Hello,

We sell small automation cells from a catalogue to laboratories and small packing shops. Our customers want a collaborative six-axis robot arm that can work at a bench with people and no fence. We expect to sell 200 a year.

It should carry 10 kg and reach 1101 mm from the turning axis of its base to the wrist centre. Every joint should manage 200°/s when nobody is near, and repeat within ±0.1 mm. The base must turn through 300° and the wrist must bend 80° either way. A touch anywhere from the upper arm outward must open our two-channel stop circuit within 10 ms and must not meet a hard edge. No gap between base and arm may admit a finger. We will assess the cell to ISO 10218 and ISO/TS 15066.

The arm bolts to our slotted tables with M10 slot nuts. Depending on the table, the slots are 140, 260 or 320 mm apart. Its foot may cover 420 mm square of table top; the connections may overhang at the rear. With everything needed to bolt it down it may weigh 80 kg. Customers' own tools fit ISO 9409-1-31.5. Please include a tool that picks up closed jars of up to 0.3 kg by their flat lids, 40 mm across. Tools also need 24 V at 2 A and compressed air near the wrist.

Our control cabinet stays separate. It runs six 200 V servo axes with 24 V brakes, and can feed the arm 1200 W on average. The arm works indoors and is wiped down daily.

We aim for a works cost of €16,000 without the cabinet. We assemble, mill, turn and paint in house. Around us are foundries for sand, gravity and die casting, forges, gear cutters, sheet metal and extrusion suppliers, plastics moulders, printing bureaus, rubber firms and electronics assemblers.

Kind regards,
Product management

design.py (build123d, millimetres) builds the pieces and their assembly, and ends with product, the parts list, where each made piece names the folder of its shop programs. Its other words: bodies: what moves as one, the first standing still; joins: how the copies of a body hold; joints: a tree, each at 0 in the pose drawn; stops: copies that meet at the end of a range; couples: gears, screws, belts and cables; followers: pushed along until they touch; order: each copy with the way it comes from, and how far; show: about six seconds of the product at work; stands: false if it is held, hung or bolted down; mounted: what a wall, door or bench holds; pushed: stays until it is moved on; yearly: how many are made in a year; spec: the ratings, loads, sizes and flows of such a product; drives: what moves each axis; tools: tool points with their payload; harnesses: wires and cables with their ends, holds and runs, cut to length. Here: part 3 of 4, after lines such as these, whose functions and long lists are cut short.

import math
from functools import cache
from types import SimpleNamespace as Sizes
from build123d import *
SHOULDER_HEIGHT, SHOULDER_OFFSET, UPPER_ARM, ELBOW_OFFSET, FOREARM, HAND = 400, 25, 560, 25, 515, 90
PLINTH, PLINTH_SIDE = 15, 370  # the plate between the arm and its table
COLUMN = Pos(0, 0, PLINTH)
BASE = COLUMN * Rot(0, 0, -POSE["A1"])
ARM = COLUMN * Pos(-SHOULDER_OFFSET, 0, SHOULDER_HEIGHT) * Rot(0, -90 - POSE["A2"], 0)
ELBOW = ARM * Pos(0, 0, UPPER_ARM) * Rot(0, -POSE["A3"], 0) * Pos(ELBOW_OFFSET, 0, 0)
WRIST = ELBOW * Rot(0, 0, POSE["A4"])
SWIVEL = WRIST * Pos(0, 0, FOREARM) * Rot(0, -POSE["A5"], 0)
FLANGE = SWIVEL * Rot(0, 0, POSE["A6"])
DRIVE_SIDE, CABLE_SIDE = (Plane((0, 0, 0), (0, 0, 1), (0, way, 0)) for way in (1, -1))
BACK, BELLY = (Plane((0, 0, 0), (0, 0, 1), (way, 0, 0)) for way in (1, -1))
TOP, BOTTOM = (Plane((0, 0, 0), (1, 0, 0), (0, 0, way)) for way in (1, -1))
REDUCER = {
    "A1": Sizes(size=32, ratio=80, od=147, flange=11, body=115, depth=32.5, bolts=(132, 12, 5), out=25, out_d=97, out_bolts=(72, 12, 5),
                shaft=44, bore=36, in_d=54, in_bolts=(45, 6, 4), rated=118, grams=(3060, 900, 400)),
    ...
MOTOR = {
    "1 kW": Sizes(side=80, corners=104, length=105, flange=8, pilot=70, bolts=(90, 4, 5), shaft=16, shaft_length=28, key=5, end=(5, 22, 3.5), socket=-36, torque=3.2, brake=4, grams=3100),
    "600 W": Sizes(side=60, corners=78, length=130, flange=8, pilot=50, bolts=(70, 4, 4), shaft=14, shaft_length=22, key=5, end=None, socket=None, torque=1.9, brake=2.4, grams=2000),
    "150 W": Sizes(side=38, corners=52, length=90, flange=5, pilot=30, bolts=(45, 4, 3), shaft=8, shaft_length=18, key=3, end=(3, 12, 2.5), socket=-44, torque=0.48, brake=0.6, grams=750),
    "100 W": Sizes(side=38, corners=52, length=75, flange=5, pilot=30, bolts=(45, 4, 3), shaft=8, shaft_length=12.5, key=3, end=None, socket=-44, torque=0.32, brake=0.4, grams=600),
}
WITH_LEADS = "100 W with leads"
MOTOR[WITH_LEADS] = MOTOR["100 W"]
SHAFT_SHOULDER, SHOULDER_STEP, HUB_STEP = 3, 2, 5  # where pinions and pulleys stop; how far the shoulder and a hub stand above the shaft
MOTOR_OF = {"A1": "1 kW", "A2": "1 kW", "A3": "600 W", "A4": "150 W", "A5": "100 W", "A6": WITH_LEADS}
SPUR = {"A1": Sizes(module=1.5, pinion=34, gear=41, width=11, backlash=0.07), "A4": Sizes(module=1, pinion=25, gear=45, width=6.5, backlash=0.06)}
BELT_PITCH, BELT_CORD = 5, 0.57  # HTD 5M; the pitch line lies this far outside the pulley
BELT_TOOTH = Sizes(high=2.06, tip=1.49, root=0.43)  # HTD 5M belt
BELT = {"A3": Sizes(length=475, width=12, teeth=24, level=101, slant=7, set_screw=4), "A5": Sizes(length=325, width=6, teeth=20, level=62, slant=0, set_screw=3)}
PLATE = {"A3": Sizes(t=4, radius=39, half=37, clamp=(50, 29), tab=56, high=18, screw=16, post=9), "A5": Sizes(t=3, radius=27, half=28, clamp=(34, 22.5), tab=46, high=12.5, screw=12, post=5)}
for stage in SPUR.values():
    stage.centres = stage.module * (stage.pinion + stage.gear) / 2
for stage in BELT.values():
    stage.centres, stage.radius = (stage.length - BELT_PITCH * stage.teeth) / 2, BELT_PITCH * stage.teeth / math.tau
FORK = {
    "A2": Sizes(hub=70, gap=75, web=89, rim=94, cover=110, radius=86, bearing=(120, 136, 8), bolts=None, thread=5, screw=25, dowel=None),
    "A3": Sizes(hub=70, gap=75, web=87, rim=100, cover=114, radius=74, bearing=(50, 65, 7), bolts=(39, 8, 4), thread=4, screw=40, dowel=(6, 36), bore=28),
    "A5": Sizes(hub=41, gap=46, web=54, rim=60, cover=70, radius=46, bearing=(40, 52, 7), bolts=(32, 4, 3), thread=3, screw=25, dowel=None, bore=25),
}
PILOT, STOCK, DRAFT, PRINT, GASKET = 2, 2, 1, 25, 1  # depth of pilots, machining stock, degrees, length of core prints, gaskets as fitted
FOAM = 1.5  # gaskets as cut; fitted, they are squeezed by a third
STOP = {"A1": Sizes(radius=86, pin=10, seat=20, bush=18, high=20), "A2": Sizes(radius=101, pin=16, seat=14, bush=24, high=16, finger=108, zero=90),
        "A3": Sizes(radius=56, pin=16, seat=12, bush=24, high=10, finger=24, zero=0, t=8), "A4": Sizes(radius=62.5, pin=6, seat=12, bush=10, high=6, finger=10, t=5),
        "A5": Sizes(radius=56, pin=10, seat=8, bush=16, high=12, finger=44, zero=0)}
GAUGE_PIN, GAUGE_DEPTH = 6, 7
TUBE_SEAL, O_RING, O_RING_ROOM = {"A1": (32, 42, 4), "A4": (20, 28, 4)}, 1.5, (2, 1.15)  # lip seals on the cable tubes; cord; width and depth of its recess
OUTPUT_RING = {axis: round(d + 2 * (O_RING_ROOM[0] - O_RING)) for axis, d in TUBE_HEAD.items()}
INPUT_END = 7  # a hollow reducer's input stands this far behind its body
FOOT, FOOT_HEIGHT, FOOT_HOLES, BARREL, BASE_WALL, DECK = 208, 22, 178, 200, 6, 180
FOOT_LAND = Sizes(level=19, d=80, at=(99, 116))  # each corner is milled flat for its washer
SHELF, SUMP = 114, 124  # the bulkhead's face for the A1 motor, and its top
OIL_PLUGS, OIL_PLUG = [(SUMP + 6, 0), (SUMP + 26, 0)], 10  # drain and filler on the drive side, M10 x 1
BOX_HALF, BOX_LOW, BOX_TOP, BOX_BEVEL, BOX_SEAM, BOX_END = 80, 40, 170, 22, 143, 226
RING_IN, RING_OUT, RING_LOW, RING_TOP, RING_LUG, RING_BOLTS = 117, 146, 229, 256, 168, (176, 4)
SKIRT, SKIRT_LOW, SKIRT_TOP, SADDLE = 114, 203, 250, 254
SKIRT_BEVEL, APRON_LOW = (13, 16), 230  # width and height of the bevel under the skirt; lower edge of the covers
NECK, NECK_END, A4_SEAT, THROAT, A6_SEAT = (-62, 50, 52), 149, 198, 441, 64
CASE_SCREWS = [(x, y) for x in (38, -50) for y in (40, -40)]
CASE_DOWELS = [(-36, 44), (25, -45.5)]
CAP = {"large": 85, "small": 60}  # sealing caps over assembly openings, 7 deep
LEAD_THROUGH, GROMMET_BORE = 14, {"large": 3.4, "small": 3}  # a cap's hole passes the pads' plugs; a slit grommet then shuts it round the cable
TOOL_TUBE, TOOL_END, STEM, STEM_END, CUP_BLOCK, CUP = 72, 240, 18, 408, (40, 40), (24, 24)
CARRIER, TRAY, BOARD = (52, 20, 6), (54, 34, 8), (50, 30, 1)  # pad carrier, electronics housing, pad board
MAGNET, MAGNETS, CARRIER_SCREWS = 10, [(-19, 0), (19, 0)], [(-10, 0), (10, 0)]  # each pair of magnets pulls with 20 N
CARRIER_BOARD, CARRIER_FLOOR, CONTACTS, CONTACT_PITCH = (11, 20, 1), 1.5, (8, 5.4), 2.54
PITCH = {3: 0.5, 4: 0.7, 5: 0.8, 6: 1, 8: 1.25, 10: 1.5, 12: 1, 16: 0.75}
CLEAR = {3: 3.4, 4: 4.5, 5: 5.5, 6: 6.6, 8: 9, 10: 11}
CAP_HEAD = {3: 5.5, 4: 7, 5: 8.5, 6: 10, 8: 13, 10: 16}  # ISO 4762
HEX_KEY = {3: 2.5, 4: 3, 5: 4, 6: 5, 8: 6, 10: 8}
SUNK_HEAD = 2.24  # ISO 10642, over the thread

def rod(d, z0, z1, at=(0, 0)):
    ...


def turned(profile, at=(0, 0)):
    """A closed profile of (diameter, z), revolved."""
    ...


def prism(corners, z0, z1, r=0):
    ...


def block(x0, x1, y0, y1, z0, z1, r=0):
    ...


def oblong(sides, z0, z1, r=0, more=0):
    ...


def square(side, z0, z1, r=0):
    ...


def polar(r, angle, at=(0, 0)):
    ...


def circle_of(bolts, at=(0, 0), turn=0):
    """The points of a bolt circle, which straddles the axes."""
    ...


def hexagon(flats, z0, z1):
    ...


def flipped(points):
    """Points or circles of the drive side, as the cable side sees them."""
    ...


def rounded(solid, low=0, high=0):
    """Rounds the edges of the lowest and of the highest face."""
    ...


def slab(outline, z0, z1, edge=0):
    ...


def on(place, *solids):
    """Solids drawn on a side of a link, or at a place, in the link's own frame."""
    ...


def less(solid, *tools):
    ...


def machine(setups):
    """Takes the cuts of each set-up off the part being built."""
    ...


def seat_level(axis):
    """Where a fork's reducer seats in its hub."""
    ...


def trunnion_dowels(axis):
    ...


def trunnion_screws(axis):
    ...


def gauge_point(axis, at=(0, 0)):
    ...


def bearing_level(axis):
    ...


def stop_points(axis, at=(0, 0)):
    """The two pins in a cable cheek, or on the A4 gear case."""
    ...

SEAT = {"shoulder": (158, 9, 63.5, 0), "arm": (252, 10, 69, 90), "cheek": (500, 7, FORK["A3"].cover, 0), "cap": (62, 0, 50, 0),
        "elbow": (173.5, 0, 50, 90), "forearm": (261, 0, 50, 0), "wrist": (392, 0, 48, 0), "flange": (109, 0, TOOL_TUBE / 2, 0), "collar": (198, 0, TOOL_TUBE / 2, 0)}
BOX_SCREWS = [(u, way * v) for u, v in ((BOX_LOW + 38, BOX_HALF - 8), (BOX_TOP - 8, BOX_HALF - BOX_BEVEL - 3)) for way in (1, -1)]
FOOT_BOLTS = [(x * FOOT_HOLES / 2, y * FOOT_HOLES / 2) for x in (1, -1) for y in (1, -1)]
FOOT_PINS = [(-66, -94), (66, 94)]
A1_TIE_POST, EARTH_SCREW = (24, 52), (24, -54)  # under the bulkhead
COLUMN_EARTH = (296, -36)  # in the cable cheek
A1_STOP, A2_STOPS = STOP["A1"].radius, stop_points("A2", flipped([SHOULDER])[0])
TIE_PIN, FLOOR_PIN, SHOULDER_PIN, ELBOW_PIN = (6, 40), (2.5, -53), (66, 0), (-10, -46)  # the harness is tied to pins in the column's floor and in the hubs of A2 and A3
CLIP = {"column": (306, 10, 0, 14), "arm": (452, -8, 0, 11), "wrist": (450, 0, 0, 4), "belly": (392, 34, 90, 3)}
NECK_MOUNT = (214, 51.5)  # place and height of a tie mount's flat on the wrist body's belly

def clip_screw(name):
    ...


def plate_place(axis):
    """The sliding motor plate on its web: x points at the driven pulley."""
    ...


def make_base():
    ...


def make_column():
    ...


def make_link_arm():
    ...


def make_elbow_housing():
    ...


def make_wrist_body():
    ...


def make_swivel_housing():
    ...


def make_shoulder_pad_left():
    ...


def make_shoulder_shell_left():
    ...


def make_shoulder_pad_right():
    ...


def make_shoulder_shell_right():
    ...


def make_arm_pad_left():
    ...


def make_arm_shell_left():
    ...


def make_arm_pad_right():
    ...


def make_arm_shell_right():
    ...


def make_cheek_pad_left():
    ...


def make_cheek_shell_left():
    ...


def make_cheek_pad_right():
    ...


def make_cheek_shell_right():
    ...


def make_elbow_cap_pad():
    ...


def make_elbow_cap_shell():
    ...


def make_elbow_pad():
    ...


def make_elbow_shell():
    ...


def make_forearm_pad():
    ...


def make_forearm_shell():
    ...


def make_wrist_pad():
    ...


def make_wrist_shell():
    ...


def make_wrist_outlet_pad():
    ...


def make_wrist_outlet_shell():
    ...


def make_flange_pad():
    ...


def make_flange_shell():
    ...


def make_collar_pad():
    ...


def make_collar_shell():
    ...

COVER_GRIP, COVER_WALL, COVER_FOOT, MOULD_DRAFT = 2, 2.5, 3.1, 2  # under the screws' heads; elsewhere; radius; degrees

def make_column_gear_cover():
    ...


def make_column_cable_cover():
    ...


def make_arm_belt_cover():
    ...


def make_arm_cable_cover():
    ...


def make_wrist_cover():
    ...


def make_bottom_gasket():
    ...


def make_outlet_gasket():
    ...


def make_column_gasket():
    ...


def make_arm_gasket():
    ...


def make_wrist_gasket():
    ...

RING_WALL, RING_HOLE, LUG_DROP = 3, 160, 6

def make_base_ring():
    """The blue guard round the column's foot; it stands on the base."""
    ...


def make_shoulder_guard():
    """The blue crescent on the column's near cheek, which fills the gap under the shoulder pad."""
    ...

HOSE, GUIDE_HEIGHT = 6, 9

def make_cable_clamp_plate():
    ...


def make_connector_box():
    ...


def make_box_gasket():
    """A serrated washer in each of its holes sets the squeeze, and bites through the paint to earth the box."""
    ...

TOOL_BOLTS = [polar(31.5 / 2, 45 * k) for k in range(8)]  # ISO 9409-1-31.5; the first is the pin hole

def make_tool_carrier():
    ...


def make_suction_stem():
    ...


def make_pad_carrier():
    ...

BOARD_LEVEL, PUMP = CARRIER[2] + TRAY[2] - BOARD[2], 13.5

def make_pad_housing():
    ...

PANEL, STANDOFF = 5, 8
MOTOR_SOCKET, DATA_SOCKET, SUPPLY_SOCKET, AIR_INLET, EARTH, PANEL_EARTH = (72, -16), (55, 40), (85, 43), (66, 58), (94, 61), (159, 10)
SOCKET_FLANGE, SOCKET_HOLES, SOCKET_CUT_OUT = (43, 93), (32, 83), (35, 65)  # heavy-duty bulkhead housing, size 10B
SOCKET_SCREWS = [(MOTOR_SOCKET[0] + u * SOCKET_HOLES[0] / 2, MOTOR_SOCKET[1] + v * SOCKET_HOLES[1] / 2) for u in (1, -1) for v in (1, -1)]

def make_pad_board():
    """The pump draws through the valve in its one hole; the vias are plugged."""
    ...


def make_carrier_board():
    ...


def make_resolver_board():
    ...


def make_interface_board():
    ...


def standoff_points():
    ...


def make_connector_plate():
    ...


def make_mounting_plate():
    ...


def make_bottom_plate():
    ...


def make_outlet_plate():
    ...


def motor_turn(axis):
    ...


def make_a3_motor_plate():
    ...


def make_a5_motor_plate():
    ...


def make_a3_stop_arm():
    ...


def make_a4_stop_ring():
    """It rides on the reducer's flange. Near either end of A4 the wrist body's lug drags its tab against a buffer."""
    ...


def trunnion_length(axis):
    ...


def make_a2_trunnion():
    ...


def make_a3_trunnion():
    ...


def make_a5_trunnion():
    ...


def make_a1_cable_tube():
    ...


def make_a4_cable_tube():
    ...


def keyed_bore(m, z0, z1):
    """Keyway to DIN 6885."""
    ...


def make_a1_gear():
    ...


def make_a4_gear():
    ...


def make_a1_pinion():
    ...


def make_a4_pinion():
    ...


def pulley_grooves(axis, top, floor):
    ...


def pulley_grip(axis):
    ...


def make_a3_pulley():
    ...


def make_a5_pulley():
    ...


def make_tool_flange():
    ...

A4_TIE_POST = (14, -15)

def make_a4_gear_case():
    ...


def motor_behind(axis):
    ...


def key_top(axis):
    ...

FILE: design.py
def make_reducer_housing(axis):
    r, m = REDUCER[axis], motor_behind(axis)
    with BuildPart() as case:
        add(turned([(r.shaft + 0.2, -r.depth), (r.body - 1.2, -r.depth), (r.body, 0.6 - r.depth), (r.body, 0), (r.od, 0), (r.od, r.flange), (r.body + 1, r.flange),
                    (r.body + 1, r.out - 3), (r.out_d + 0.2, r.out - 3), (r.out_d + 0.2, 2), (r.shaft + 0.2, 2)]))
        add([rod(CLEAR[r.bolts[2]], -0.01, r.flange + 1, p) for p in circle_of(r.bolts)], mode=Mode.SUBTRACT)
        if m:
            add([rod(m.pilot, -r.depth, 3 - r.depth), *(rod(m.bolts[2], -r.depth, 2.8 * m.bolts[2] - r.depth, p) for p in circle_of(m.bolts))], mode=Mode.SUBTRACT)
    return case.part


def make_reducer_output(axis):
    r = REDUCER[axis]
    with BuildPart() as ring:
        add(turned([(r.shaft + 0.2, 2.1), (r.out_d, 2.1), (r.out_d, r.out - 0.5), (r.out_d - 1, r.out), (r.shaft + 5, r.out), (r.shaft + 5, r.out - 2), (r.shaft + 0.2, r.out - 2)]))
        add([rod(r.out_bolts[2], r.out - 2.2 * r.out_bolts[2], r.out, p) for p in circle_of(r.out_bolts)], mode=Mode.SUBTRACT)
    return ring.part


def make_reducer_input(axis):
    r = REDUCER[axis]
    with BuildPart() as shaft:
        add(rod(r.shaft, 3.5 - r.depth, r.out - 1 - (axis == "A6")))
        if axis in SPUR:
            end = -r.depth - INPUT_END
            add([rod(r.shaft, end, 0), rod(r.in_d, end, -r.depth - 0.4)])
            add([rod(r.bore, end, r.out), *(rod(r.in_bolts[2], end, end + 6.2, p) for p in circle_of(r.in_bolts))], mode=Mode.SUBTRACT)
        elif axis in BELT:
            add([rod(8, r.out - 5, r.out), *(rod(r.in_bolts[2], r.out - 11, r.out, p) for p in circle_of(r.in_bolts))], mode=Mode.SUBTRACT)
        else:
            add(keyed_bore(motor_behind(axis), -r.depth, 0), mode=Mode.SUBTRACT)
    return shaft.part


def socket_place(name, which):
    """The mouth of a motor's power or resolver socket: z is the way out, x the row of pins."""
    m = MOTOR[name]
    face = Plane((m.side / 2, 0, m.socket), (0, 1, 0), (1, 0, 0)) if m.socket else Plane((0, 0, -m.length), (0, 1, 0), (0, 0, -1))
    return face.location * Pos(0, 0 if name == WITH_LEADS else {"power": 3, "resolver": -4.5}[which] * (2 if m.side > 40 else 1))


def rotor_profile(m, gap=0):
    """Shaft behind its shoulder, magnets, brake disc and resolver rotor."""
    shaft = m.shaft + 2 * SHOULDER_STEP
    steps = [(shaft, 0.14), (0.55 * m.side, 0.58), (shaft, 0.66), (0.6 * m.side, 0.7), (shaft, 0.78), (0.35 * m.side, 0.87)]
    profile, z = [], SHAFT_SHOULDER
    for (d, end), (following, _) in zip(steps, steps[1:] + [(0, 0)]):
        wide, low = d + (gap / 4 if d == shaft else 2 * gap), -end * m.length + (gap if following > d else -gap) / 4
        profile += [(wide, z), (wide, low)]
        z = low
    return [(0, SHAFT_SHOULDER), *profile, (0, z)]

def make_motor_stator(name):
    m = MOTOR[name]
    plugs = {"power": (13.8, 9.6, 9) if m.side > 40 else (9.9, 6.9, 6), "resolver": (10, 4.2, 3)}  # Mini-Fit or Micro-Fit 2x3; JST GH 7
    with BuildPart() as case:
        add(rounded(square(m.side, -m.length, 0), low=m.side / 20))
        add(rod(m.corners, -m.length, 0), mode=Mode.INTERSECT)
        for turn in range(45, 360, 90):  # the corners are relieved for the screws
            add(on(Rot(0, 0, turn), block(m.bolts[0] / 2 - m.bolts[2] - 0.5, m.side, -20, 20, -m.length, -m.flange)), mode=Mode.SUBTRACT)
        add(rod(m.pilot, 0, 2.5))
        add([turned(rotor_profile(m, 0.4)), *(rod(CLEAR[m.bolts[2]], -m.flange - 1, 0.01, p) for p in circle_of(m.bolts))], mode=Mode.SUBTRACT)
        if name == WITH_LEADS:
            add(on(socket_place(name, "power"), turned([(5.5, -1), (11, -1), (11, 1.5), (8.5, 1.5), (5.5, 0)])))  # the leads are potted in a bell-mouthed bush
        else:
            add([on(socket_place(name, which), oblong(plug, -plug[2], 1, more=0.4))[0] for which, plug in plugs.items()], mode=Mode.SUBTRACT)
    return case.part


def make_motor_rotor(name):
    m = MOTOR[name]
    with BuildPart() as rotor:
        add(turned([(0, m.shaft_length), (m.shaft - 1, m.shaft_length), (m.shaft, m.shaft_length - 0.5), (m.shaft, SHAFT_SHOULDER), *rotor_profile(m)[1:]]))
        add(block(0, m.shaft / 2 + 0.4 * m.key, -m.key / 2, m.key / 2, 4, m.shaft_length - 1))
        if m.end:
            add(rod(m.end[0], m.shaft_length - 3 * m.end[0], m.shaft_length), mode=Mode.SUBTRACT)
    return rotor.part


def make_motor_pulley(axis):
    """Its hub stands on the shaft's shoulder; a set screw in the first groove bears on the key."""
    b, m = BELT[axis], MOTOR[MOTOR_OF[axis]]
    d, half = 2 * (b.radius - BELT_CORD), b.width / 2 + 0.5
    with BuildPart() as pulley:
        add(rod(d, -half, half))
        machine([(TOP, pulley_grooves(axis, half, -half))])
        add([rod(d + 5, half, half + 1), rod(d + 5, -half - 1, -half), rod(m.shaft + 2 * HUB_STEP, FORK[axis].web + SHAFT_SHOULDER - b.level, 0)])
        add([keyed_bore(m, -20, 20), *on(BACK, rod(b.set_screw, 0, d))], mode=Mode.SUBTRACT)
    return pulley.part


def make_belt(axis):
    """Round the motor's pulley at the origin and the driven one on +x; a tooth lies at the top of the first."""
    b = BELT[axis]

    def at(s, h):
        s %= b.length
        way, s = (1, s) if s < b.length / 2 else (-1, s - b.length / 2)
        x, y = (s, b.radius + h) if s < b.centres else polar(b.radius + h, 90 - math.degrees((s - b.centres) / b.radius), (b.centres, 0))
        return b.centres / 2 + way * (x - b.centres / 2), way * y
    t = BELT_TOOTH
    half = [polar(t.tip, angle, (0, t.tip - t.high)) for angle in (-75, -40, 0)] + [(t.tip + 0.3 * t.root, -0.3 * t.root), (t.tip + t.root, 0.08)]
    tooth = [(-u, h) for u, h in half[::-1]] + half
    with BuildPart() as belt:
        add(slab(((0, 0, b.radius + 1.1), (b.centres, 0, b.radius + 1.1)), -b.width / 2, b.width / 2))
        add(prism([at(s + u, h - BELT_CORD) for s in range(0, b.length, BELT_PITCH) for u, h in tooth], -b.width, b.width), mode=Mode.SUBTRACT)
    return belt.part


def make_bearing_ring(axis, outer):
    d, big, wide = FORK[axis].bearing
    a, b = ((d + big) / 2 + 0.1, big) if outer else (d, (d + big) / 2 - 0.1)
    return turned([(a, 0.3), (a + 0.6, 0), (b - 0.6, 0), (b, 0.3), (b, wide - 0.3), (b - 0.6, wide), (a + 0.6, wide), (a, wide - 0.3)])


def make_screw(standard, m, length):
    shank = [(0, -length), (0.77 * m, -length), (m, 0.12 * m - length), (m, 0)]
    with BuildPart() as screw:
        if standard == "ISO4762":
            add(turned(shank + [(CAP_HEAD[m], 0), (CAP_HEAD[m], 0.9 * m), (0.9 * CAP_HEAD[m], m), (0, m)]))
            add(hexagon(HEX_KEY[m], 0.45 * m, m), mode=Mode.SUBTRACT)
        elif standard == "ISO7380":
            add(turned(shank + [(1.9 * m, 0), (1.9 * m, 0.1 * m), (1.5 * m, 0.36 * m), (0.8 * m, 0.55 * m), (0, 0.55 * m)]))
            add(hexagon(HEX_KEY[m] - 0.5, 0.22 * m, m), mode=Mode.SUBTRACT)
        elif standard == "ISO10642":
            add(turned(shank[:-1] + [(m, (1 - SUNK_HEAD) * m / 2), (SUNK_HEAD * m, 0), (0, 0)]))
            add(hexagon(HEX_KEY[m] - 0.5, -0.4 * m, 0), mode=Mode.SUBTRACT)
        elif standard == "ISO4026":
            add(turned(shank + [(0, 0)]))
            add(hexagon(m / 2, -0.5 * m, 0), mode=Mode.SUBTRACT)
        elif standard == "ISO4017":
            add([turned(shank + [(0, 0)]), hexagon(CAP_HEAD[m], 0, 0.7 * m)])
        else:
            add(turned([(0, -length), (0.6, -length), (m, 0.8 * m - length), (m, 0), (5.5, 0), (5.5, 1.4), (3.6, 2.4), (0, 2.4)]))
            add([block(-1.4, 1.4, -0.3, 0.3, 1.1, 3), block(-0.3, 0.3, -1.4, 1.4, 1.1, 3)], mode=Mode.SUBTRACT)
    return screw.part


def make_nut(m, flats, high):
    return hexagon(flats, 0, high).cut(rod(m, -1, high + 1))


def make_dowel(d, length):
    return turned([(0, 0), (0.8 * d, 0), (d, 0.1 * d), (d, length - 0.1 * d), (0.8 * d, length), (0, length)])


def make_sleeve(hole, d, high):
    return turned([(hole, 0), (d, 0), (d, high), (hole, high)])


def make_o_ring(d):
    return Solid.make_torus((d + O_RING) / 2, O_RING / 2)


def make_lip_seal(d, outer, wide):
    """The lip looks up, at the oil; lip and rubber jacket are drawn free."""
    return turned([(d + 1, 0), (outer + 0.2, 0), (outer + 0.2, wide), (outer - 2, wide), (outer - 2, 1.2), (d + 2.6, 1.2), (d + 2, wide), (d + 0.6, wide), (d - 0.3, wide - 1)])


def make_grommet(hole, d):
    return turned([(hole, 1.5), (d + 4, 1.5), (d + 4, 0), (d, 0), (d, -2), (d + 1.5, -2), (d - 1, -4), (hole, -4)])


def make_board_standoff():
    return hexagon(5.5, 0, STANDOFF).fuse(rod(3, -PANEL, 0)).cut(rod(3, STANDOFF - 5, STANDOFF))


def make_tie_post(long, stud):
    return hexagon(7, 0, long).fuse(rod(4, -stud, 0))


def make_p_clip(size):
    """The screw stands at the origin; the bundle runs along x."""
    with BuildPart() as clip:
        add([block(-5, 5, -5, size / 2 + 8, 0, 2.4), *on(BACK, rod(size + 2.4, -5, 5, (size / 2 + 1.25, -size / 2 - 8)))])
        add([rod(4.4, -1, 3), *on(BACK, rod(size, -6, 6, (size / 2 + 1.25, -size / 2 - 8)))], mode=Mode.SUBTRACT)
    return clip.part


def make_tie_mount():
    return block(-6, 6, -6, 6, 0, 4, 2).cut(block(-2, 2, -7, 7, 1.2, 2.8))


def make_hose_guide():
    """It grips the hose, which runs along x."""
    with BuildPart() as guide:
        add(on(BACK, rod(HOSE + 5, -4, 4, (GUIDE_HEIGHT, 0))))
        add(on(BACK, rod(HOSE, -5, 5, (GUIDE_HEIGHT, 0))), mode=Mode.SUBTRACT)
        fillet(guide.edges().filter_by(GeomType.CIRCLE), 1)
        add([square(14, 0, 1.5, 2), square(5, 1, GUIDE_HEIGHT - 4)])
    return guide.part


def make_tie_loop():
    return square(10, 0, 2, 2).fuse(*on(DRIVE_SIDE, make_sleeve(25, 27.4, 2.5).moved(Pos(14.5, 0, -1.25))))


def make_neck_bumper():
    wide, _, high = NECK_BUMPER
    return less(oblong(NECK_BUMPER, 0, high, 1.5), *(block(-wide, wide, v - 0.8, v + 0.8, high - 1.5, high) for v in (-6, 0, 6)))


def make_motor_socket():
    with BuildPart() as socket:
        add([oblong(SOCKET_FLANGE, 0, 4, 4), oblong((42, 73), 0, 24, 5), oblong(SOCKET_CUT_OUT, -14, 0, 3, more=-1)])
        add([oblong(SOCKET_CUT_OUT, 12, 25, 2), *(rod(4.5, -1, 5, (u - MOTOR_SOCKET[0], v - MOTOR_SOCKET[1])) for u, v in SOCKET_SCREWS)], mode=Mode.SUBTRACT)
        with Locations((0, 0, 12)), GridLocations(5, 7, 6, 7):
            Hole(1, 6)
    return socket.part


def make_panel_socket(d, hole, behind):
    """A round socket or air union with its collar on z = 0."""
    return turned([(hole, -behind), (d, -behind), (d, 0), (d + 4, 0), (d + 4, 2), (d, 2), (d, 5), (d - 4, 5), (d - 4, -2), (hole, -2)])


def make_hose_fitting():
    return turned([(3, -5), (6, -5), (6, 0), (12, 0), (12, 15), (10, 15), (10, 18), (HOSE, 18), (HOSE, 4), (3, 4)])


def make_suction_cup():
    d, high = CUP
    folds = [(13, 6), (d - 3, 10), (14, 14), (d - 2, 17), (16, 20), (d, high)]
    return turned([(2.5, -5), (5, -5), (5, 0), (14, 0), (14, 4), *folds, *[(a - 2.4, z) for a, z in folds[::-1]], (2.5, 5)])


# ================================================================ bill of pieces
PIECES, MAKERS = {}, {}
WHITE, PAD_WHITE, GREY, BLUE = "#e6e2dc paint", "#eceae6 paint", "#d2d0cc paint", "#1f6fd0 paint"


def made(material, finish, *makers):
    for make in makers:
        folder = make.__name__.removeprefix("make_")
        name = folder.replace("_", " ").capitalize()
        PIECES[name], MAKERS[name] = {"folder": folder, "material": material, "finish": finish}, make


def bought(name, sold_as, make, *sizes, **more):
    PIECES[name], MAKERS[name] = {"bought": sold_as, **more}, lambda: make(*sizes)
    return name


def threads(points, m, z0, z1, male=False):
    return [{"male": male, "d": m, "pitch": PITCH[m], "from": [*p, z0], "to": [*p, z1]} for p in points]


def screw(m, length, standard="ISO4762"):
    """Screws in the drives are set with thread lock; threads that pass through a wall get sealant."""
    kind = {"ISO4762": "Cap screw", "ISO7380": "Button screw", "ISO4017": "Tensioning screw", "ISO10642": "Countersunk screw", "ISO4026": "Set screw"}[standard]
    return bought(f"{kind} M{m}x{length}", f"{standard} M{m}x{length}", make_screw, standard, m, length)


made("aluminium A356", GREY, make_base)
made("aluminium A356", WHITE, make_column, make_link_arm, make_elbow_housing, make_wrist_body, make_swivel_housing)
# The shells are sealed by their coat. Every finished pad is leak tested: of 2 kPa it may lose a tenth in a minute.
made("TPU", PAD_WHITE, make_shoulder_pad_left, make_shoulder_pad_right, make_arm_pad_left, make_arm_pad_right, make_cheek_pad_left, make_cheek_pad_right,
     make_elbow_cap_pad, make_elbow_pad, make_forearm_pad, make_wrist_pad, make_wrist_outlet_pad, make_flange_pad, make_collar_pad)
made("PA12", PAD_WHITE, make_shoulder_shell_left, make_shoulder_shell_right, make_arm_shell_left, make_arm_shell_right, make_cheek_shell_left, make_cheek_shell_right,
     make_elbow_cap_shell, make_elbow_shell, make_forearm_shell, make_wrist_shell, make_wrist_outlet_shell, make_flange_shell, make_collar_shell)
made("PC-ABS", WHITE, make_column_gear_cover, make_column_cable_cover, make_arm_belt_cover, make_arm_cable_cover, make_wrist_cover)
made("PC-ABS", "white plastic", make_pad_housing)
made("aluminium 6063-T6", GREY, make_connector_box)
made("PC-ABS", BLUE, make_base_ring)
made("PA12", BLUE, make_shoulder_guard)
made("PA12", "black plastic", make_cable_clamp_plate)
made("PA12", "white plastic", make_tool_carrier, make_suction_stem, make_pad_carrier)
made("FR4", "green", make_pad_board, make_carrier_board, make_resolver_board, make_interface_board)
made("aluminium 5052-H32", "aluminium", make_connector_plate, make_bottom_plate, make_outlet_plate)
made("mild steel S235", "zinc steel", make_a3_motor_plate, make_a5_motor_plate)
made("structural steel S355", "zinc steel", make_mounting_plate, make_a3_stop_arm, make_a4_stop_ring)
made("foam", "black rubber", make_box_gasket, make_bottom_gasket, make_column_gasket, make_arm_gasket, make_wrist_gasket, make_outlet_gasket)
made("aluminium 6061-T6", "aluminium", make_a2_trunnion, make_a3_trunnion, make_a5_trunnion, make_a1_cable_tube, make_a4_cable_tube, make_a4_gear_case)
made("aluminium 7075-T6", "aluminium", make_a3_pulley, make_a5_pulley)
made("alloy steel 42CrMo4", "bright steel", make_a1_gear, make_a4_gear, make_a1_pinion, make_a4_pinion)
made("stainless steel 303", "stainless steel", make_tool_flange)

for axis, r in REDUCER.items():
    style = f"hollow unit {r.size}" if axis in SPUR else f"flat unit {r.size}" if axis == "A5" else f"cup unit {r.size}" + " with motor flange" * (axis != "A3")
    unit, m = f"strain wave reducer, {style}, {r.ratio} to 1, {r.rated} N m, crossed roller output bearing, sealed, {'high-torque build, oil filled' if axis == 'A2' else 'greased'}", motor_behind(axis)
    end = (-r.depth - INPUT_END, 6.2 - r.depth - INPUT_END) if axis in SPUR else (r.out - 1, r.out - 11)
    bought(f"{axis} reducer housing", unit, make_reducer_housing, axis, material="alloy steel", finish="grey steel", grams=r.grams[0],
           threads=threads(circle_of(m.bolts), m.bolts[2], -r.depth, 2.8 * m.bolts[2] - r.depth) if m else [])
    bought(f"{axis} reducer output", unit, make_reducer_output, axis, material="bearing steel", finish="bright steel", grams=r.grams[1],
           threads=threads(circle_of(r.out_bolts), r.out_bolts[2], r.out, r.out - 2.2 * r.out_bolts[2]))
    bought(f"{axis} wave generator", unit, make_reducer_input, axis, material="alloy steel", finish="bright steel", grams=r.grams[2],
           threads=[] if m else threads(circle_of(r.in_bolts), r.in_bolts[2], *end))
for name, m in MOTOR.items():
    unit = f"AC servo motor {name}, 200 V, {m.torque} N m, {6500 if m.side < 40 else 6000} rpm, with shaft seal, resolver and 24 V holding brake {m.brake} N m"
    bought(f"Servo motor {name}", unit, make_motor_stator, name, material="steel", finish="black paint", grams=round(0.75 * m.grams))
    bought(f"Servo rotor {name}", unit, make_motor_rotor, name, material="steel", finish="bright steel", grams=round(0.25 * m.grams),
           threads=threads([(0, 0)], m.end[0], m.shaft_length, m.shaft_length - 3 * m.end[0]) if m.end else [])
for axis, seal in TUBE_SEAL.items():
    m = MOTOR[MOTOR_OF[axis]]
    thread, d, thick = m.end
    bought(f"{axis} end washer", f"countersunk shaft end washer M{thread}, {d} x {thick}", turned,
           [(CLEAR[thread], 0), (d, 0), (d, thick), (SUNK_HEAD * thread, thick), (CLEAR[thread], thick - (SUNK_HEAD * thread - CLEAR[thread]) / 2)], material="steel", finish="blackened steel")
    bought(f"{axis} tube seal", "rotary shaft seal {} x {} x {}, NBR".format(*seal), make_lip_seal, *seal, material="rubber NBR", finish="black rubber")
    for d in (m.pilot, REDUCER[axis].body, OUTPUT_RING[axis]):
        bought(f"O-ring {d}", f"ORING {d}x{O_RING}", make_o_ring, d)
bought("Oil plug", f"taper screw plug DIN906 M{OIL_PLUG}x1, steel, hexagon socket 5", make_screw, "ISO4026", OIL_PLUG, 8, material="steel", finish="zinc steel",
       threads=[thread | {"pitch": 1} for thread in threads([(0, 0)], OIL_PLUG, 0, -8, True)])
bought("Gauge plug", f"blanking plug for a {GAUGE_PIN} mm hole, LDPE", turned, [(0, -5), (GAUGE_PIN - 0.6, -5), (GAUGE_PIN + 0.08, -4), (GAUGE_PIN + 0.08, 0), (9, 0), (9, 1), (0, 1)],
       material="LDPE", finish="black plastic")
for axis, f in FORK.items():
    for ring, outer in (("inner", False), ("outer", True)):
        bought(f"{axis} bearing {ring} ring", "thin section bearing {} x {} x {}, radial, sealed".format(*f.bearing), make_bearing_ring, axis, outer, material="bearing steel", finish="bright steel")
for axis, b in BELT.items():
    bought(f"{axis} belt", f"timing belt HTD 5M, 5 mm pitch, {b.width} wide, endless, {b.length} long, {b.length // BELT_PITCH} teeth", make_belt, axis, material="rubber", finish="black rubber", flexible=True)
    bought(f"{axis} motor pulley", f"timing pulley HTD 5M, {b.teeth} teeth, {b.width} mm belt, bore {MOTOR[MOTOR_OF[axis]].shaft}, keyway, tapped M{b.set_screw}", make_motor_pulley, axis,
           material="aluminium", finish="aluminium", threads=[{"male": False, "d": b.set_screw, "pitch": PITCH[b.set_screw], "from": [b.radius - 3, 0, 0], "to": [key_top(axis), 0, 0]}])
for name, d, hole in (("Sealing cap", CAP["small"], 0), *(("Lead-through cap", d, LEAD_THROUGH) for d in CAP.values())):  # the rubber stands 0.3 over the bore
    bought(f"{name} {d}", f"{name.lower()} {d} x 7, NBR on steel", turned, [(hole, 0), (d + 0.3, 0), (d + 0.3, -6), (d - 1, -7), (d - 4, -7), (d - 4, -2), (hole, -2)], material="rubber NBR", finish="black rubber")
for hole in GROMMET_BORE.values():
    bought(f"Slit grommet {hole}", f"slit cable grommet for a {LEAD_THROUGH} hole in a wall of 2, bore {hole}, NBR", make_grommet, hole, LEAD_THROUGH + 0.2, material="rubber NBR", finish="black rubber")
bought("Hatch plug", "ribbed blanking plug for cored holes of 58.5 to 61.5, NBR", turned,
       [(0, 1.5), (67, 1.5), (67, 0), *((d, -z - 4 * k) for k in range(3) for d, z in ((57, 0), (62, 2))), (57, -12), (52, -12), (52, -1.5), (0, -1.5)], material="rubber NBR", finish="black rubber")
NECK_BUMPER, BUMPER_PLACE = (10, 24, 6), (120, 31)
bought("Neck bumper", "self-adhesive bumper {} x {} x {}, ribbed, polyurethane".format(*NECK_BUMPER), make_neck_bumper, material="polyurethane rubber", finish="black rubber")
bought("Hose guide", "adhesive hose clip for 6 mm", make_hose_guide, material="PA6", finish="black plastic")
bought("Tie loop", "adhesive mount with a releasable cable tie, spare for a tool's lead", make_tie_loop, material="PA6", finish="black plastic")
for *_, size in CLIP.values():
    bought(f"Cable clip {size}", f"cushioned harness clamp, bore {size}, for one M4 screw", make_p_clip, size, material="PA6", finish="black plastic")
for name, long, stud in (("Tie post", 100, 6), ("Tie screw", 120, 16)):
    bought(name, f"hexagon standoff M4 x {long}, stud {stud} long", make_tie_post, long, stud, material="steel", finish="zinc steel", threads=threads([(0, 0)], 4, 0, -stud, True))
bought("Tie mount", "adhesive cable tie mount 12 x 12", make_tie_mount, material="PA6", finish="black plastic")
bought("Tapping screw", "TAPPING 2.9x9.5", make_screw, "TAPPING", 2.9, 9.5)
bought("Long tapping screw", "TAPPING 2.9x13", make_screw, "TAPPING", 2.9, 13)
bought("Earth screw", "ISO4762 M4x8", make_screw, "ISO4762", 4, 8)
bought("Lock nut", "ISO4032 M4", make_nut, 4, 7, 3.2)
bought("Tensioning post", "ISO2338 6x16", make_dowel, 6, 16)
bought("Long tensioning post", "ISO2338 6x28", make_dowel, 6, 28)
bought("Locating pin", "ISO2338 8x20", make_dowel, 8, 20)
bought("Dowel", "ISO2338 5x12", make_dowel, 5, 12)
bought("Tie pin", "ISO2338 {}x{}".format(*TIE_PIN), make_dowel, *TIE_PIN)
bought("Stop dowel", "hardened dowel pin {} m6 x {}, steel, ISO 8734".format(*FORK["A3"].dowel), make_dowel, *FORK["A3"].dowel, material="hardened steel, 60 HRC", finish="ground steel")
bought("Board standoff", f"hexagon standoff M3 x {STANDOFF}, stud {PANEL} long", make_board_standoff, material="steel", finish="zinc steel",
       threads=threads([(0, 0)], 3, STANDOFF, STANDOFF - 5) + threads([(0, 0)], 3, 0, -PANEL, True))
EARTH_WASHER = 1
bought("Earth lock washer", "serrated lock washer M4, DIN 6798 A", make_sleeve, 4.3, 8, EARTH_WASHER, material="zinc steel", finish="zinc steel")
bought("Washer M5", "serrated lock washer M5, DIN 6798 A", make_sleeve, 5.3, 10, GASKET, material="zinc steel", finish="zinc steel")
bought("Washer M10", "ISO7089 M10", make_sleeve, 10.5, 20, 2)
bought("Large washer M5", "large washer M5, ISO 7093, 5.3 x 15 x 1.2", make_sleeve, 5.3, 15, 1.2, material="zinc steel", finish="zinc steel")
for m in (5, 6):
    bought(f"Insert M{m}", f"INSERT M{m}x8", turned, [(m, -8), (m + 1, -8), (m + 1, 0), (m, 0)])
bought("Magnet", f"MAGNET {MAGNET}x3", rod, MAGNET, 0, 3)
for axis, s in STOP.items():
    stem = {"A1": "Long stop", "A3": "Short stop"}.get(axis, "Stop")
    s.pin_name, s.bush_name = f"{stem} pin {s.pin}", f"{stem} buffer {s.bush}"
    bought(s.pin_name, f"hardened dowel pin {s.pin} m6 x {s.seat + s.high}, steel, ISO 8734", make_dowel, s.pin, s.seat + s.high, material="hardened steel, 60 HRC", finish="ground steel")
    bought(s.bush_name, f"polyurethane bush {s.pin} x {s.bush} x {s.high}, 90 Shore A", make_sleeve, s.pin - 0.3, s.bush, s.high, material="polyurethane rubber", finish="black rubber")
LINER = {"A3": 20, "A5": 21}  # bushes that keep the harness off the trunnions' edges and screws
for axis, long in LINER.items():
    d = FORK[axis].bore
    bought(f"Cable bush {d}", f"plain plastic bush {d - 3} x {d} x {long}", make_sleeve, d - 3, d + 0.08, long, material="PA6", finish="black plastic")
bought("Piezo pump", "piezoelectric micro blower 20 x 20, 15 V 0.2 W", square, 20, 0, 1.9, 1, material="stainless steel", finish="stainless steel", grams=1.4)
bought("Intake valve", "miniature duckbill check valve for a 3.2 mm hole, silicone", turned, [(1.6, -1.8), (5, -1.8), (5, 0), (3.3, 0), (3.3, 0.9), (0, 0.9), (0, 0.6), (1.6, -0.6)],
       material="silicone", finish="white plastic")
bought("Carrier contacts", "spring pin connector, 2 x 3 pins at 2.54, for a board, 24 V 1 A", oblong, CONTACTS, CARRIER_FLOOR + CARRIER_BOARD[2], CARRIER[2], 1, material="PA6", finish="black plastic", grams=0.5)
bought("Pad contacts", "target connector, 2 x 3 flat contacts at 2.54, for a board, 24 V 1 A", oblong, CONTACTS, CARRIER[2], BOARD_LEVEL, 1, material="PA6", finish="black plastic", grams=0.8)
bought("Motor socket", "heavy-duty bulkhead connector, size 10B, 42 pins, 250 V 10 A", make_motor_socket, material="aluminium", finish="grey paint", grams=160)
for name, d, kind, grams in (("Data socket", 12, "B-coded, 5 pins, 60 V 4 A", 14), ("Supply socket", 16, "8 pins, 60 V 5 A", 22), ("Tool socket", 12, "A-coded, 4 pins, 250 V 4 A", 14)):
    bought(name, f"circular connector, panel, flush, M{d} x {PITCH[d]} thread, {kind}", make_panel_socket, d, 0, 9, material="brass", finish="nickel", grams=grams, threads=threads([(0, 0)], d, 0, -9, True))
for name, d in (("Socket nut", 12), ("Large socket nut", 16)):
    bought(name, f"panel nut M{d} x {PITCH[d]}", make_nut, d, d + 3, 3, material="brass", finish="nickel", threads=threads([(0, 0)], d, 0, 3))
bought("Air union", "push-in bulkhead union, 4 mm tube, M12 x 1, 10 bar", make_panel_socket, 12, 2.5, 9, material="brass", finish="nickel", grams=10, threads=threads([(0, 0)], 12, 0, -9, True))
bought("Hose fitting", "miniature push-in connector, M6 stud, for 6 mm vacuum hose", make_hose_fitting, material="brass", finish="nickel", threads=threads([(0, 0)], 6, 0, -5, True))
bought("Suction cup", f"bellows suction cup {CUP[0]} mm, 2.5 folds, silicone, M5 male, 15 N", make_suction_cup, material="silicone", finish="#1fa463 plastic", threads=threads([(0, 0)], 5, 0, -5, True))

# ================================================================ where each copy goes, on which body, and in what order
PLACES, BODIES, JOINS, ORDER, ROTORS, COUPLES = {}, {"base": []}, [], [], [], []
FLIP = Rot(180, 0, 0)


def point(place, x=0, y=0, z=0):
    return [round(v, 3) for v in (place * Pos(x, y, z)).position]


def direction(place, x=0, y=0, z=1):
    return [round(v, 6) for v in (place * Pos(x, y, z)).position - place.position]


def copy_of(name, place, body):
    PLACES.setdefault(name, []).append(place)
    BODIES.setdefault(body, []).append(f"{name}-{len(PLACES[name])}")
    return BODIES[body][-1]


def step(steps, copies, place, travel, way=(0, 0, 1)):
    steps.append({"put": copies, **({"from": direction(place, *way), "travel": travel} if any("put" in s for s in steps) else {})})


def fit(steps, name, place, body, travel=30, way=(0, 0, 1), at=((0, 0),), join=None):
    """Puts a piece at a place, or one at each of the points; it comes along the place's z unless another way is given."""
    copies = [copy_of(name, place * Pos(*p), body) for p in at]
    step(steps, copies, place, travel, way)
    JOINS.extend([c, *join] for c in copies if join)
    return copies[0]


def bolt(steps, m, length, place, z, points, body, standard="ISO4762"):
    return fit(steps, screw(m, length, standard), place * Pos(0, 0, z), body, length + 1, at=points)


def group(steps, name, inner, place, travel, way=(0, 0, 1)):
    steps.append({"group": name, "steps": inner})
    step(steps, ["@" + name], place, travel, way)


def hinge(name, on_body, moves, place, **more):
    return {"name": name, "type": "hinge", "on": on_body, "moves": moves, "at": point(place), "axis": direction(place), **more}


def fit_stops(steps, axis, face, points, body, pressed_into=None):
    s = STOP[axis]
    for p in points:
        pin = fit(steps, s.pin_name, face * Pos(*p, -s.seat), body, s.seat + 1, join=(pressed_into or body.capitalize() + "-1", "press"))
        fit(steps, s.bush_name, face * Pos(*p), body, s.high + 1, join=(pin, "press"))


def fit_fork_stops(steps, axis, link, points, body):
    """A2 and A5 have their buffers on the inner faces of both cheeks."""
    for side, seen in ((CABLE_SIDE, points), (DRIVE_SIDE, flipped(points))):
        fit_stops(steps, axis, link * side.location * Pos(0, 0, -FORK[axis].gap), seen, body)


def fit_reducer(steps, axis, place, body, out_place, out_body, in_place=None):
    step(steps, [copy_of(f"{axis} reducer housing", place, body), copy_of(f"{axis} reducer output", out_place, out_body),
                 copy_of(f"{axis} wave generator", in_place or place, f"{axis} input")], place, 70)


def bolt_reducer(steps, axis, place, body):
    r = REDUCER[axis]
    bolt(steps, r.bolts[2], 20 if r.flange > 8 else 2 * r.flange, place, r.flange, circle_of(r.bolts), body)


def fit_motor(steps, axis, place, body, rotor_body, turn=0, travel=40):
    name = MOTOR_OF[axis]
    copies = [copy_of(f"Servo motor {name}", place, body), copy_of(f"Servo rotor {name}", place * Rot(0, 0, turn), rotor_body)]
    step(steps, copies, place, travel, (0, 0, -1))
    if motor_behind(axis):
        JOINS.append([copies[1], f"{axis} wave generator-1", "glue"])
    SOCKETS[axis] = (copies[0], *(place * socket_place(name, which) for which in ("power", "resolver")))
    return copies[1]


def bolt_motor(steps, axis, place, body, length):
    m = MOTOR[MOTOR_OF[axis]]
    bolt(steps, m.bolts[2], length, place * FLIP, m.flange, circle_of(m.bolts), body)


def fit_spur_drive(steps, axis, seat, out_place, motor, body, out_body, sockets_at=0):
    """A1 and A4: a hollow reducer with its gear from the front, the motor with its pinion from behind, each on an O-ring."""
    r, s, m = REDUCER[axis], SPUR[axis], MOTOR[MOTOR_OF[axis]]
    unit, geared, end = [], [], seat * Pos(0, 0, -r.depth - INPUT_END)
    fit_reducer(unit, axis, seat, body, out_place, out_body)
    fit(unit, f"{axis} gear", end, f"{axis} input", way=(0, 0, -1))
    bolt(unit, r.in_bolts[2], 4 * r.in_bolts[2], end * FLIP, s.width, circle_of(r.in_bolts), f"{axis} input")
    fit(steps, f"O-ring {r.body}", seat * Pos(0, 0, -O_RING_ROOM[1] / 2), body)
    group(steps, f"{axis} reducer", unit, seat, 70)
    bolt_reducer(steps, axis, seat, body)
    turn, teeth_start = 0 if s.pinion % 2 else 180 / s.pinion, motor * Pos(0, 0, (motor.inverse() * end).position.Z - s.width)
    rotor = fit_motor(geared, axis, motor * Rot(0, 0, sockets_at), body, f"{axis} rotor", turn - sockets_at)
    fit(geared, f"O-ring {m.pilot}", motor * Pos(0, 0, O_RING_ROOM[1] / 2), body)
    fit(geared, f"{axis} pinion", teeth_start * Rot(0, 0, turn), f"{axis} rotor", join=(rotor, "glue"))
    fit(geared, f"{axis} end washer", teeth_start * Pos(0, 0, s.width + PILOT), f"{axis} rotor")
    bolt(geared, m.end[0], 3 * m.end[0] + 1, teeth_start, s.width + PILOT + m.end[2], [(0, 0)], f"{axis} rotor", "ISO10642")
    group(steps, f"{axis} motor", geared, motor, 160 if axis == "A1" else 30, (0, 0, -1))
    bolt_motor(steps, axis, motor, body, 4 * r.in_bolts[2])
    ROTORS.extend([hinge(f"{axis} input", body, f"{axis} input", seat), hinge(f"{axis} rotor", body, f"{axis} rotor", motor)])
    COUPLES.extend([{"follows": f"{axis} input", "drive": axis, "ratio": -r.ratio, "between": [f"{axis} wave generator-1", f"{axis} reducer output-1"], "unit": True},
                    {"follows": f"{axis} rotor", "drive": f"{axis} input", "ratio": -s.gear / s.pinion, "between": [f"{axis} pinion-1", f"{axis} gear-1"]}])


def fit_output_ring(steps, axis, face, body):
    fit(steps, f"O-ring {OUTPUT_RING[axis]}", face * Pos(0, 0, O_RING_ROOM[1] / 2), body, way=(0, 0, -1))


def pulley_turn(axis):
    return Rot(0, 0, 180 / BELT[axis].teeth - BELT[axis].slant)


def fit_fork(axis, inner, hub, hub_body, fork, fork_body, way):
    """A2, A3 and A5: the link with its reducer slides between the cheeks and onto the pilot; bearing and trunnion close the other side."""
    f, r = FORK[axis], REDUCER[axis]
    seat, out = (frame * DRIVE_SIDE.location * Pos(0, 0, seat_level(axis)) for frame in (hub, fork))
    fit_reducer(inner, axis, seat, hub_body, out, fork_body, out * pulley_turn(axis) if axis in BELT else None)
    bolt_reducer(inner, axis, seat, hub_body)
    ORDER.extend([{"group": hub_body, "steps": inner}, {"put": ["@" + hub_body], "path": [[0, -PILOT - 1.5, 0], direction(way, 0, 0, 2.5 * f.radius)]}])
    bolt(ORDER, r.out_bolts[2], {"A2": 25, "A3": 20, "A5": 12}[axis], fork * DRIVE_SIDE.location, f.web, circle_of(r.out_bolts), fork_body)
    if axis == "A2":
        fit_motor(ORDER, axis, seat * Pos(0, 0, -r.depth), hub_body, "A2 input", travel=150)
        bolt_motor(ORDER, axis, seat * Pos(0, 0, -r.depth), hub_body, 20)
    side = hub * CABLE_SIDE.location
    bearing, trunnion, long = side * Pos(0, 0, bearing_level(axis)), side * Pos(0, 0, f.hub - PILOT), trunnion_length(axis)
    step(ORDER, [copy_of(f"{axis} bearing outer ring", bearing, fork_body), copy_of(f"{axis} bearing inner ring", bearing, hub_body)], bearing, 30)
    JOINS.extend([[f"{axis} bearing outer ring-1", fork_body.capitalize() + "-1", "glue"], [f"{axis} bearing inner ring-1", f"{axis} trunnion-1", "glue"]])
    fit(ORDER, f"{axis} trunnion", trunnion, hub_body, 40, join=(hub_body.capitalize() + "-1", "glue"))
    web, top = fork * CABLE_SIDE.location * Pos(0, 0, f.web), long + {"A2": -5.5, "A3": STOP["A3"].t, "A5": 0}[axis]
    if f.dowel:
        fit(ORDER, f"{axis} stop arm", trunnion * Pos(0, 0, long), hub_body)
        fit(ORDER, "Stop dowel", trunnion * Pos(0, 0, top - f.dowel[1]), hub_body, 40, at=trunnion_dowels(axis), join=(hub_body.capitalize() + "-1", "press"))
        fit_stops(ORDER, axis, web, stop_points(axis), fork_body)
    bolt(ORDER, f.thread, f.screw, trunnion, top, trunnion_screws(axis), hub_body, {"A2": "ISO4762", "A3": "ISO10642", "A5": "ISO7380"}[axis])
    if axis in LINER:
        fit(ORDER, f"Cable bush {f.bore}", trunnion * Pos(0, 0, top + (0.5 if f.dowel else 2) - LINER[axis]), hub_body, join=(f"{axis} trunnion-1", "press"))
    fit(ORDER, "Gauge plug", web * Pos(*gauge_point(axis)), fork_body, join=(fork_body.capitalize() + "-1", "press"))
    ROTORS.append(hinge(f"{axis} input", fork_body if axis in BELT else hub_body, f"{axis} input", seat))
    COUPLES.append({"follows": f"{axis} input", "drive": axis, "ratio": -r.ratio - (axis in BELT), "unit": True,
                    "between": [f"{axis} wave generator-1", f"{axis} reducer {'housing' if axis in BELT else 'output'}-1"]})

def fit_belt_stage(axis, link, fork, body):
    b, p, r, geared = BELT[axis], PLATE[axis], REDUCER[axis], []
    plate = link * DRIVE_SIDE.location * plate_place(axis)
    motor, level = plate * Rot(0, 0, motor_turn(axis) + 180), plate * Pos(0, 0, b.level - FORK[axis].web)
    fit(geared, f"{axis} motor plate", plate, body)
    rotor = fit_motor(geared, axis, motor, body, f"{axis} rotor", -motor_turn(axis) - 180)
    bolt_motor(geared, axis, motor, body, MOTOR[MOTOR_OF[axis]].flange + p.t)
    fit(geared, f"{axis} motor pulley", level, f"{axis} rotor", join=(rotor, "glue"))
    fit(geared, screw(b.set_screw, 6, "ISO4026"), level * BACK.location * Pos(0, 0, key_top(axis) + 6), f"{axis} rotor", 15)
    adjuster, tab = [], plate * Pos(p.tab + p.t, 0, p.high - 4) * Rot(0, -90, 0) * Rot(0, 0, 30)
    bolt(adjuster, 4, 20, tab, 11 - p.t, [(0, 0)], body, "ISO4017")
    fit(adjuster, "Lock nut", tab, body, 20, (0, 0, -1))
    group(geared, f"{axis} adjuster", adjuster, tab, p.t + 10)
    fit(ORDER, "Long tensioning post" if axis == "A3" else "Tensioning post", plate * Pos(p.tab + 2 * p.t + 12, 0, -p.post), body, join=(body.capitalize() + "-1", "press"))
    group(ORDER, f"{axis} motor", geared, plate, MOTOR[MOTOR_OF[axis]].length + 20)
    bolt(ORDER, 4, p.screw, plate, p.t, [(p.clamp[0], way * p.clamp[1]) for way in (1, -1)], body)
    hub = fork * DRIVE_SIDE.location * Pos(0, 0, FORK[axis].gap + PILOT - 1) * pulley_turn(axis)
    fit(ORDER, f"{axis} pulley", hub, f"{axis} input", 40)
    bolt(ORDER, r.in_bolts[2], {"A3": 30, "A5": 16}[axis], hub, pulley_grip(axis), circle_of(r.in_bolts), f"{axis} input")
    ORDER.append({"put": [copy_of(f"{axis} belt", level, body)], "in_place": "wound"})  # it is laid over the pulleys with the motor plate slid in, then tensioned
    ROTORS.append(hinge(f"{axis} rotor", body, f"{axis} rotor", motor))
    COUPLES.append({"follows": f"{axis} rotor", "drive": f"{axis} input", "between": [f"{axis} motor pulley-1", f"{axis} pulley-1"], "belt": f"{axis} belt-1"})


def fit_covers(axis, link, body, stem, names, screws, length):
    rim = FORK[axis].rim
    for side, name, points in ((DRIVE_SIDE, names[0], screws), (CABLE_SIDE, names[1], flipped(screws))):
        sign = side.z_dir.Y
        fit(ORDER, f"{stem} gasket", link * DRIVE_SIDE.location * Pos(0, 0, rim if sign > 0 else -rim - FOAM), body, way=(0, 0, sign))
        behind_the_ring = [direction(link * side.location, z=2), direction(link, z=RING_TOP - APRON_LOW + 1)] * (axis == "A2")
        ORDER.append({"put": [copy_of(name, link * side.location, body)], "path": [*behind_the_ring, direction(link * side.location, 6 * (axis == "A2"), 0, 30)]})
        bolt(ORDER, 4, length, link * side.location, rim + GASKET + COVER_GRIP, points, body, "ISO7380")


def fit_box_gasket(face):
    fit(ORDER, "Box gasket", face, "base")
    fit(ORDER, "Washer M5", face, "base", at=BOX_SCREWS)


def fit_earth(steps, face, body, travel=30, lug=0.8):
    """The serrated washer bites into the bare metal; the lug lies on it. Gives the screw and the lug's seat."""
    seat = face * Pos(0, 0, EARTH_WASHER)
    fit(steps, "Earth lock washer", face, body, travel)
    return fit(steps, "Earth screw", seat * Pos(0, 0, lug), body, travel), seat


def fit_tie_mount(steps, name, place, body, stuck_on, way=(0, 0, 1)):
    TIE_MOUNTS[name] = fit(steps, "Tie mount", place, body, 60, way, join=(stuck_on, "glue")), place


SOCKETS, CARRIERS, TIE_MOUNTS = {}, {}, {}

# base and A1
fit(ORDER, "Base", BASE, "base")
fit(ORDER, "A1 tube seal", BASE * Pos(0, 0, SUMP - TUBE_SEAL["A1"][2]), "base", 70, join=("Base-1", "press"))
fit_spur_drive(ORDER, "A1", BASE * Pos(0, 0, DECK), COLUMN * Pos(0, 0, DECK), BASE * Pos(SPUR["A1"].centres, 0, SHELF), "base", "column")
fit(ORDER, "Tie post", BASE * BOTTOM.location * Pos(*A1_TIE_POST, STOCK - SHELF), "base", 130)
EARTHS = {"earth": fit_earth(ORDER, BASE * BOTTOM.location * Pos(*EARTH_SCREW, STOCK - SHELF), "base", 130)}
fit_stops(ORDER, "A1", BASE * Pos(0, 0, DECK), [(-A1_STOP, 0)], "base")

# onto its plate, while nothing stands over the four screws
steps = []
fit(steps, "Mounting plate", BASE * Pos(0, 0, -PLINTH), "base")
fit(steps, "Locating pin", BASE * Pos(0, 0, -10), "base", at=FOOT_PINS, join=("Mounting plate-1", "press"))
group(ORDER, "mounting plate", steps, BASE, 30, (0, 0, -1))  # the base is lowered onto the plate
for x, y in FOOT_BOLTS:
    ORDER.append({"put": [copy_of("Washer M10", BASE * Pos(x, y, FOOT_LAND.level), "base")], "path": [[0, 0, 10], direction(BASE, 0, y, 0)]})
bolt(ORDER, 10, 35, BASE, FOOT_LAND.level + 2, FOOT_BOLTS, "base")
fit(ORDER, "Base ring", BASE, "base", 60)
bolt(ORDER, 4, 10, BASE, DECK + 3, circle_of(RING_BOLTS), "base", "ISO7380")

# column
COLUMN_FLOOR, steps = COLUMN * Pos(0, 0, DECK + REDUCER["A1"].out), []
fit(steps, "Column", COLUMN, "column")
fit(steps, STOP["A1"].pin_name, COLUMN * Pos(A1_STOP, 0, DECK + RING_WALL + 3), "column", 30, (0, 0, -1), join=("Column-1", "press"))  # it meets the A1 buffer
fit(steps, "Tie pin", COLUMN * Pos(*FLOOR_PIN, SKIRT_LOW + 1), "column", 45, (0, 0, -1), join=("Column-1", "press"))
fit_fork_stops(steps, "A2", COLUMN, A2_STOPS, "column")
fit_tie_mount(steps, "saddle", COLUMN * Pos(84, 0, SADDLE), "column", "Column-1")
fit_output_ring(steps, "A1", COLUMN_FLOOR, "column")
group(ORDER, "column", steps, COLUMN, 50)
bolt(ORDER, 5, 20, COLUMN_FLOOR, 12, circle_of(REDUCER["A1"].out_bolts), "column")
fit(ORDER, "A1 cable tube", COLUMN_FLOOR, "column", 140, join=("Column-1", "press"))
fit(ORDER, "Oil plug", BASE * DRIVE_SIDE.location * Pos(0, 0, BARREL / 2), "base", at=OIL_PLUGS)

# link arm and A2
steps = []
fit(steps, "Link arm", ARM, "link arm")
fit(steps, "Tie pin", ARM * CABLE_SIDE.location * Pos(*SHOULDER_PIN, FORK["A2"].hub - TIE_PIN[1]), "link arm", 45, join=("Link arm-1", "press"))
fit_fork("A2", steps, ARM, "link arm", COLUMN * Pos(-SHOULDER_OFFSET, 0, SHOULDER_HEIGHT), "column", ARM)

# elbow housing and A3
steps, A3_FORK = [], ARM * Pos(0, 0, UPPER_ARM)
fit(steps, "Elbow housing", ELBOW, "elbow housing")
ELBOW_TIE = ELBOW * Pos(-ELBOW_OFFSET, 0, 0) * CABLE_SIDE.location * Pos(*ELBOW_PIN, FORK["A3"].hub - TIE_PIN[1])
fit(steps, "Tie pin", ELBOW_TIE, "elbow housing", 45, join=("Elbow housing-1", "press"))
fit_fork("A3", steps, ELBOW * Pos(-ELBOW_OFFSET, 0, 0), "elbow housing", A3_FORK, "link arm", ARM)
fit_belt_stage("A3", ARM, A3_FORK, "link arm")

# A4
steps = []
fit(steps, "A4 gear case", ELBOW, "elbow housing")
fit(steps, "A4 tube seal", ELBOW * Pos(0, 0, NECK_END), "elbow housing", way=(0, 0, -1), join=("A4 gear case-1", "press"))
fit_stops(steps, "A4", ELBOW * Pos(0, 0, A4_SEAT), stop_points("A4"), "elbow housing", "A4 gear case-1")
fit_spur_drive(steps, "A4", ELBOW * Pos(0, 0, A4_SEAT), WRIST * Pos(0, 0, A4_SEAT), ELBOW * Pos(-SPUR["A4"].centres, 0, NECK_END), "elbow housing", "wrist body", 90)
fit(steps, "Tie post", ELBOW * BOTTOM.location * Pos(*A4_TIE_POST, -NECK_END), "elbow housing")
fit_tie_mount(steps, "belly", ELBOW * BELLY.location * Pos(174, 0, -NECK[0]) * Rot(0, 0, -90), "elbow housing", "A4 gear case-1")
fit(ORDER, "Dowel", ELBOW * Pos(0, 0, NECK_END - 7), "elbow housing", at=CASE_DOWELS, join=("Elbow housing-1", "press"))
group(ORDER, "A4 drive", steps, ELBOW, 110)  # on flange sealant, which is not drawn
bolt(ORDER, 6, 50, ELBOW, A4_SEAT - 9, CASE_SCREWS, "elbow housing")
fit(ORDER, "A4 stop ring", ELBOW * Pos(0, 0, A4_SEAT + 0.1), "A4 stop ring")

# wrist body
WRIST_FLOOR = WRIST * Pos(0, 0, A4_SEAT + REDUCER["A4"].out)
steps = []
fit(steps, "Wrist body", WRIST, "wrist body")
fit(steps, "A4 cable tube", WRIST_FLOOR, "wrist body", 40, (0, 0, -1), join=("Wrist body-1", "press"))
fit_fork_stops(steps, "A5", WRIST, stop_points("A5", (FOREARM, 0)), "wrist body")
fit_tie_mount(steps, "forearm", WRIST * BELLY.location * Pos(NECK_MOUNT[0], 0, NECK_MOUNT[1]) * Rot(0, 0, -90), "wrist body", "Wrist body-1")
fit_output_ring(steps, "A4", WRIST_FLOOR, "wrist body")
group(ORDER, "wrist body", steps, WRIST, 90)
TIE_SCREW, *others = circle_of(REDUCER["A4"].out_bolts, turn=-90)
bolt(ORDER, 4, 16, WRIST_FLOOR, 10, others, "wrist body")
fit(ORDER, "Tie screw", WRIST_FLOOR * Pos(*TIE_SCREW, 10), "wrist body", 20)
fit(ORDER, "Sealing cap 60", WRIST * Pos(0, 0, THROAT), "wrist body", 140, join=("Wrist body-1", "press"))

# swivel housing, A5 and A6
steps, unit, A5_FORK, seat = [], [], WRIST * Pos(0, 0, FOREARM), SWIVEL * Pos(0, 0, A6_SEAT)
fit(steps, "Swivel housing", SWIVEL, "swivel housing")
fit_reducer(unit, "A6", seat, "swivel housing", FLANGE * Pos(0, 0, A6_SEAT), "flange")
fit_motor(unit, "A6", seat * Pos(0, 0, -REDUCER["A6"].depth) * Rot(0, 0, -90), "swivel housing", "A6 input", 90)
bolt_motor(unit, "A6", seat * Pos(0, 0, -REDUCER["A6"].depth), "swivel housing", 12)
group(steps, "A6 drive", unit, seat, 110)
bolt_reducer(steps, "A6", seat, "swivel housing")
pinned = []
fit(pinned, "Tool flange", FLANGE, "flange")
fit(pinned, "Dowel", FLANGE * Pos(*TOOL_BOLTS[0], HAND - 6), "flange", join=("Tool flange-1", "press"))  # with the flange's back on the anvil, so no bearing takes the force
group(steps, "tool flange", pinned, FLANGE, 30)
bolt(steps, 3, 8, FLANGE, HAND - 8.2, circle_of(REDUCER["A6"].out_bolts), "flange")
ROTORS.append(hinge("A6 input", "swivel housing", "A6 input", seat))
COUPLES.append({"follows": "A6 input", "drive": "A6", "ratio": -REDUCER["A6"].ratio, "between": ["A6 wave generator-1", "A6 reducer output-1"], "unit": True})
fit_fork("A5", steps, SWIVEL, "swivel housing", A5_FORK, "wrist body", WRIST)
fit_belt_stage("A5", WRIST, A5_FORK, "wrist body")

# what holds the harness
CLIP_PLACE = {}
for name, face, z, body in (("column", COLUMN * CABLE_SIDE.location, FORK["A2"].web, "column"), ("arm", ARM * CABLE_SIDE.location, FORK["A3"].web, "link arm"),
                            ("wrist", WRIST * CABLE_SIDE.location, FORK["A5"].web, "wrist body"), ("belly", WRIST * BELLY.location, SEAT["wrist"][2], "wrist body")):
    *_, turn, size = CLIP[name]
    place = face * Pos(*clip_screw(name), z) * Rot(0, 0, turn)
    CLIP_PLACE[name] = (fit(ORDER, f"Cable clip {size}", place, body), place * Pos(0, size / 2 + 8, size / 2 + 1.25))
    bolt(ORDER, 4, 8, place, 2.4, [(0, 0)], body, "ISO7380")
EARTHS["column earth"] = fit_earth(ORDER, COLUMN * CABLE_SIDE.location * Pos(*COLUMN_EARTH, FORK["A2"].web) * Rot(0, 0, 180), "column")
fit_tie_mount(ORDER, "seam", ARM * Pos(75.4, 0, 209) * BACK.location * Rot(0, -1.9, 0) * Rot(0, 0, 180), "link arm", "Link arm-1")

# connector box with its boards
REAR, steps = BASE * BACK.location, []
PANEL_IN, PANEL_OUT = REAR * Pos(0, 0, BOX_END), REAR * Pos(0, 0, BOX_END + PANEL)
fit_box_gasket(REAR * Pos(0, 0, BOX_SEAM))
fit(ORDER, "Connector box", REAR, "base")
fit_box_gasket(REAR * Pos(0, 0, BOX_END - GASKET))
fit(steps, "Connector plate", PANEL_IN, "base")
fit(steps, "Board standoff", PANEL_IN * FLIP, "base", at=flipped(standoff_points()))
fit(steps, "Motor socket", PANEL_OUT * Pos(*MOTOR_SOCKET), "base")
bolt(steps, 4, 8, PANEL_OUT, 4, SOCKET_SCREWS, "base", "ISO7380")
fit(steps, "Data socket", PANEL_OUT * Pos(*DATA_SOCKET), "base")
fit(steps, "Supply socket", PANEL_OUT * Pos(*SUPPLY_SOCKET), "base")
fit(steps, "Air union", PANEL_OUT * Pos(*AIR_INLET), "base")
fit(steps, "Socket nut", PANEL_IN * FLIP, "base", at=flipped((DATA_SOCKET, AIR_INLET)))
fit(steps, "Large socket nut", PANEL_IN * FLIP, "base", at=flipped([SUPPLY_SOCKET]))
fit_earth(steps, PANEL_OUT * Pos(*EARTH), "base", lug=0)  # for the cell's bonding lead
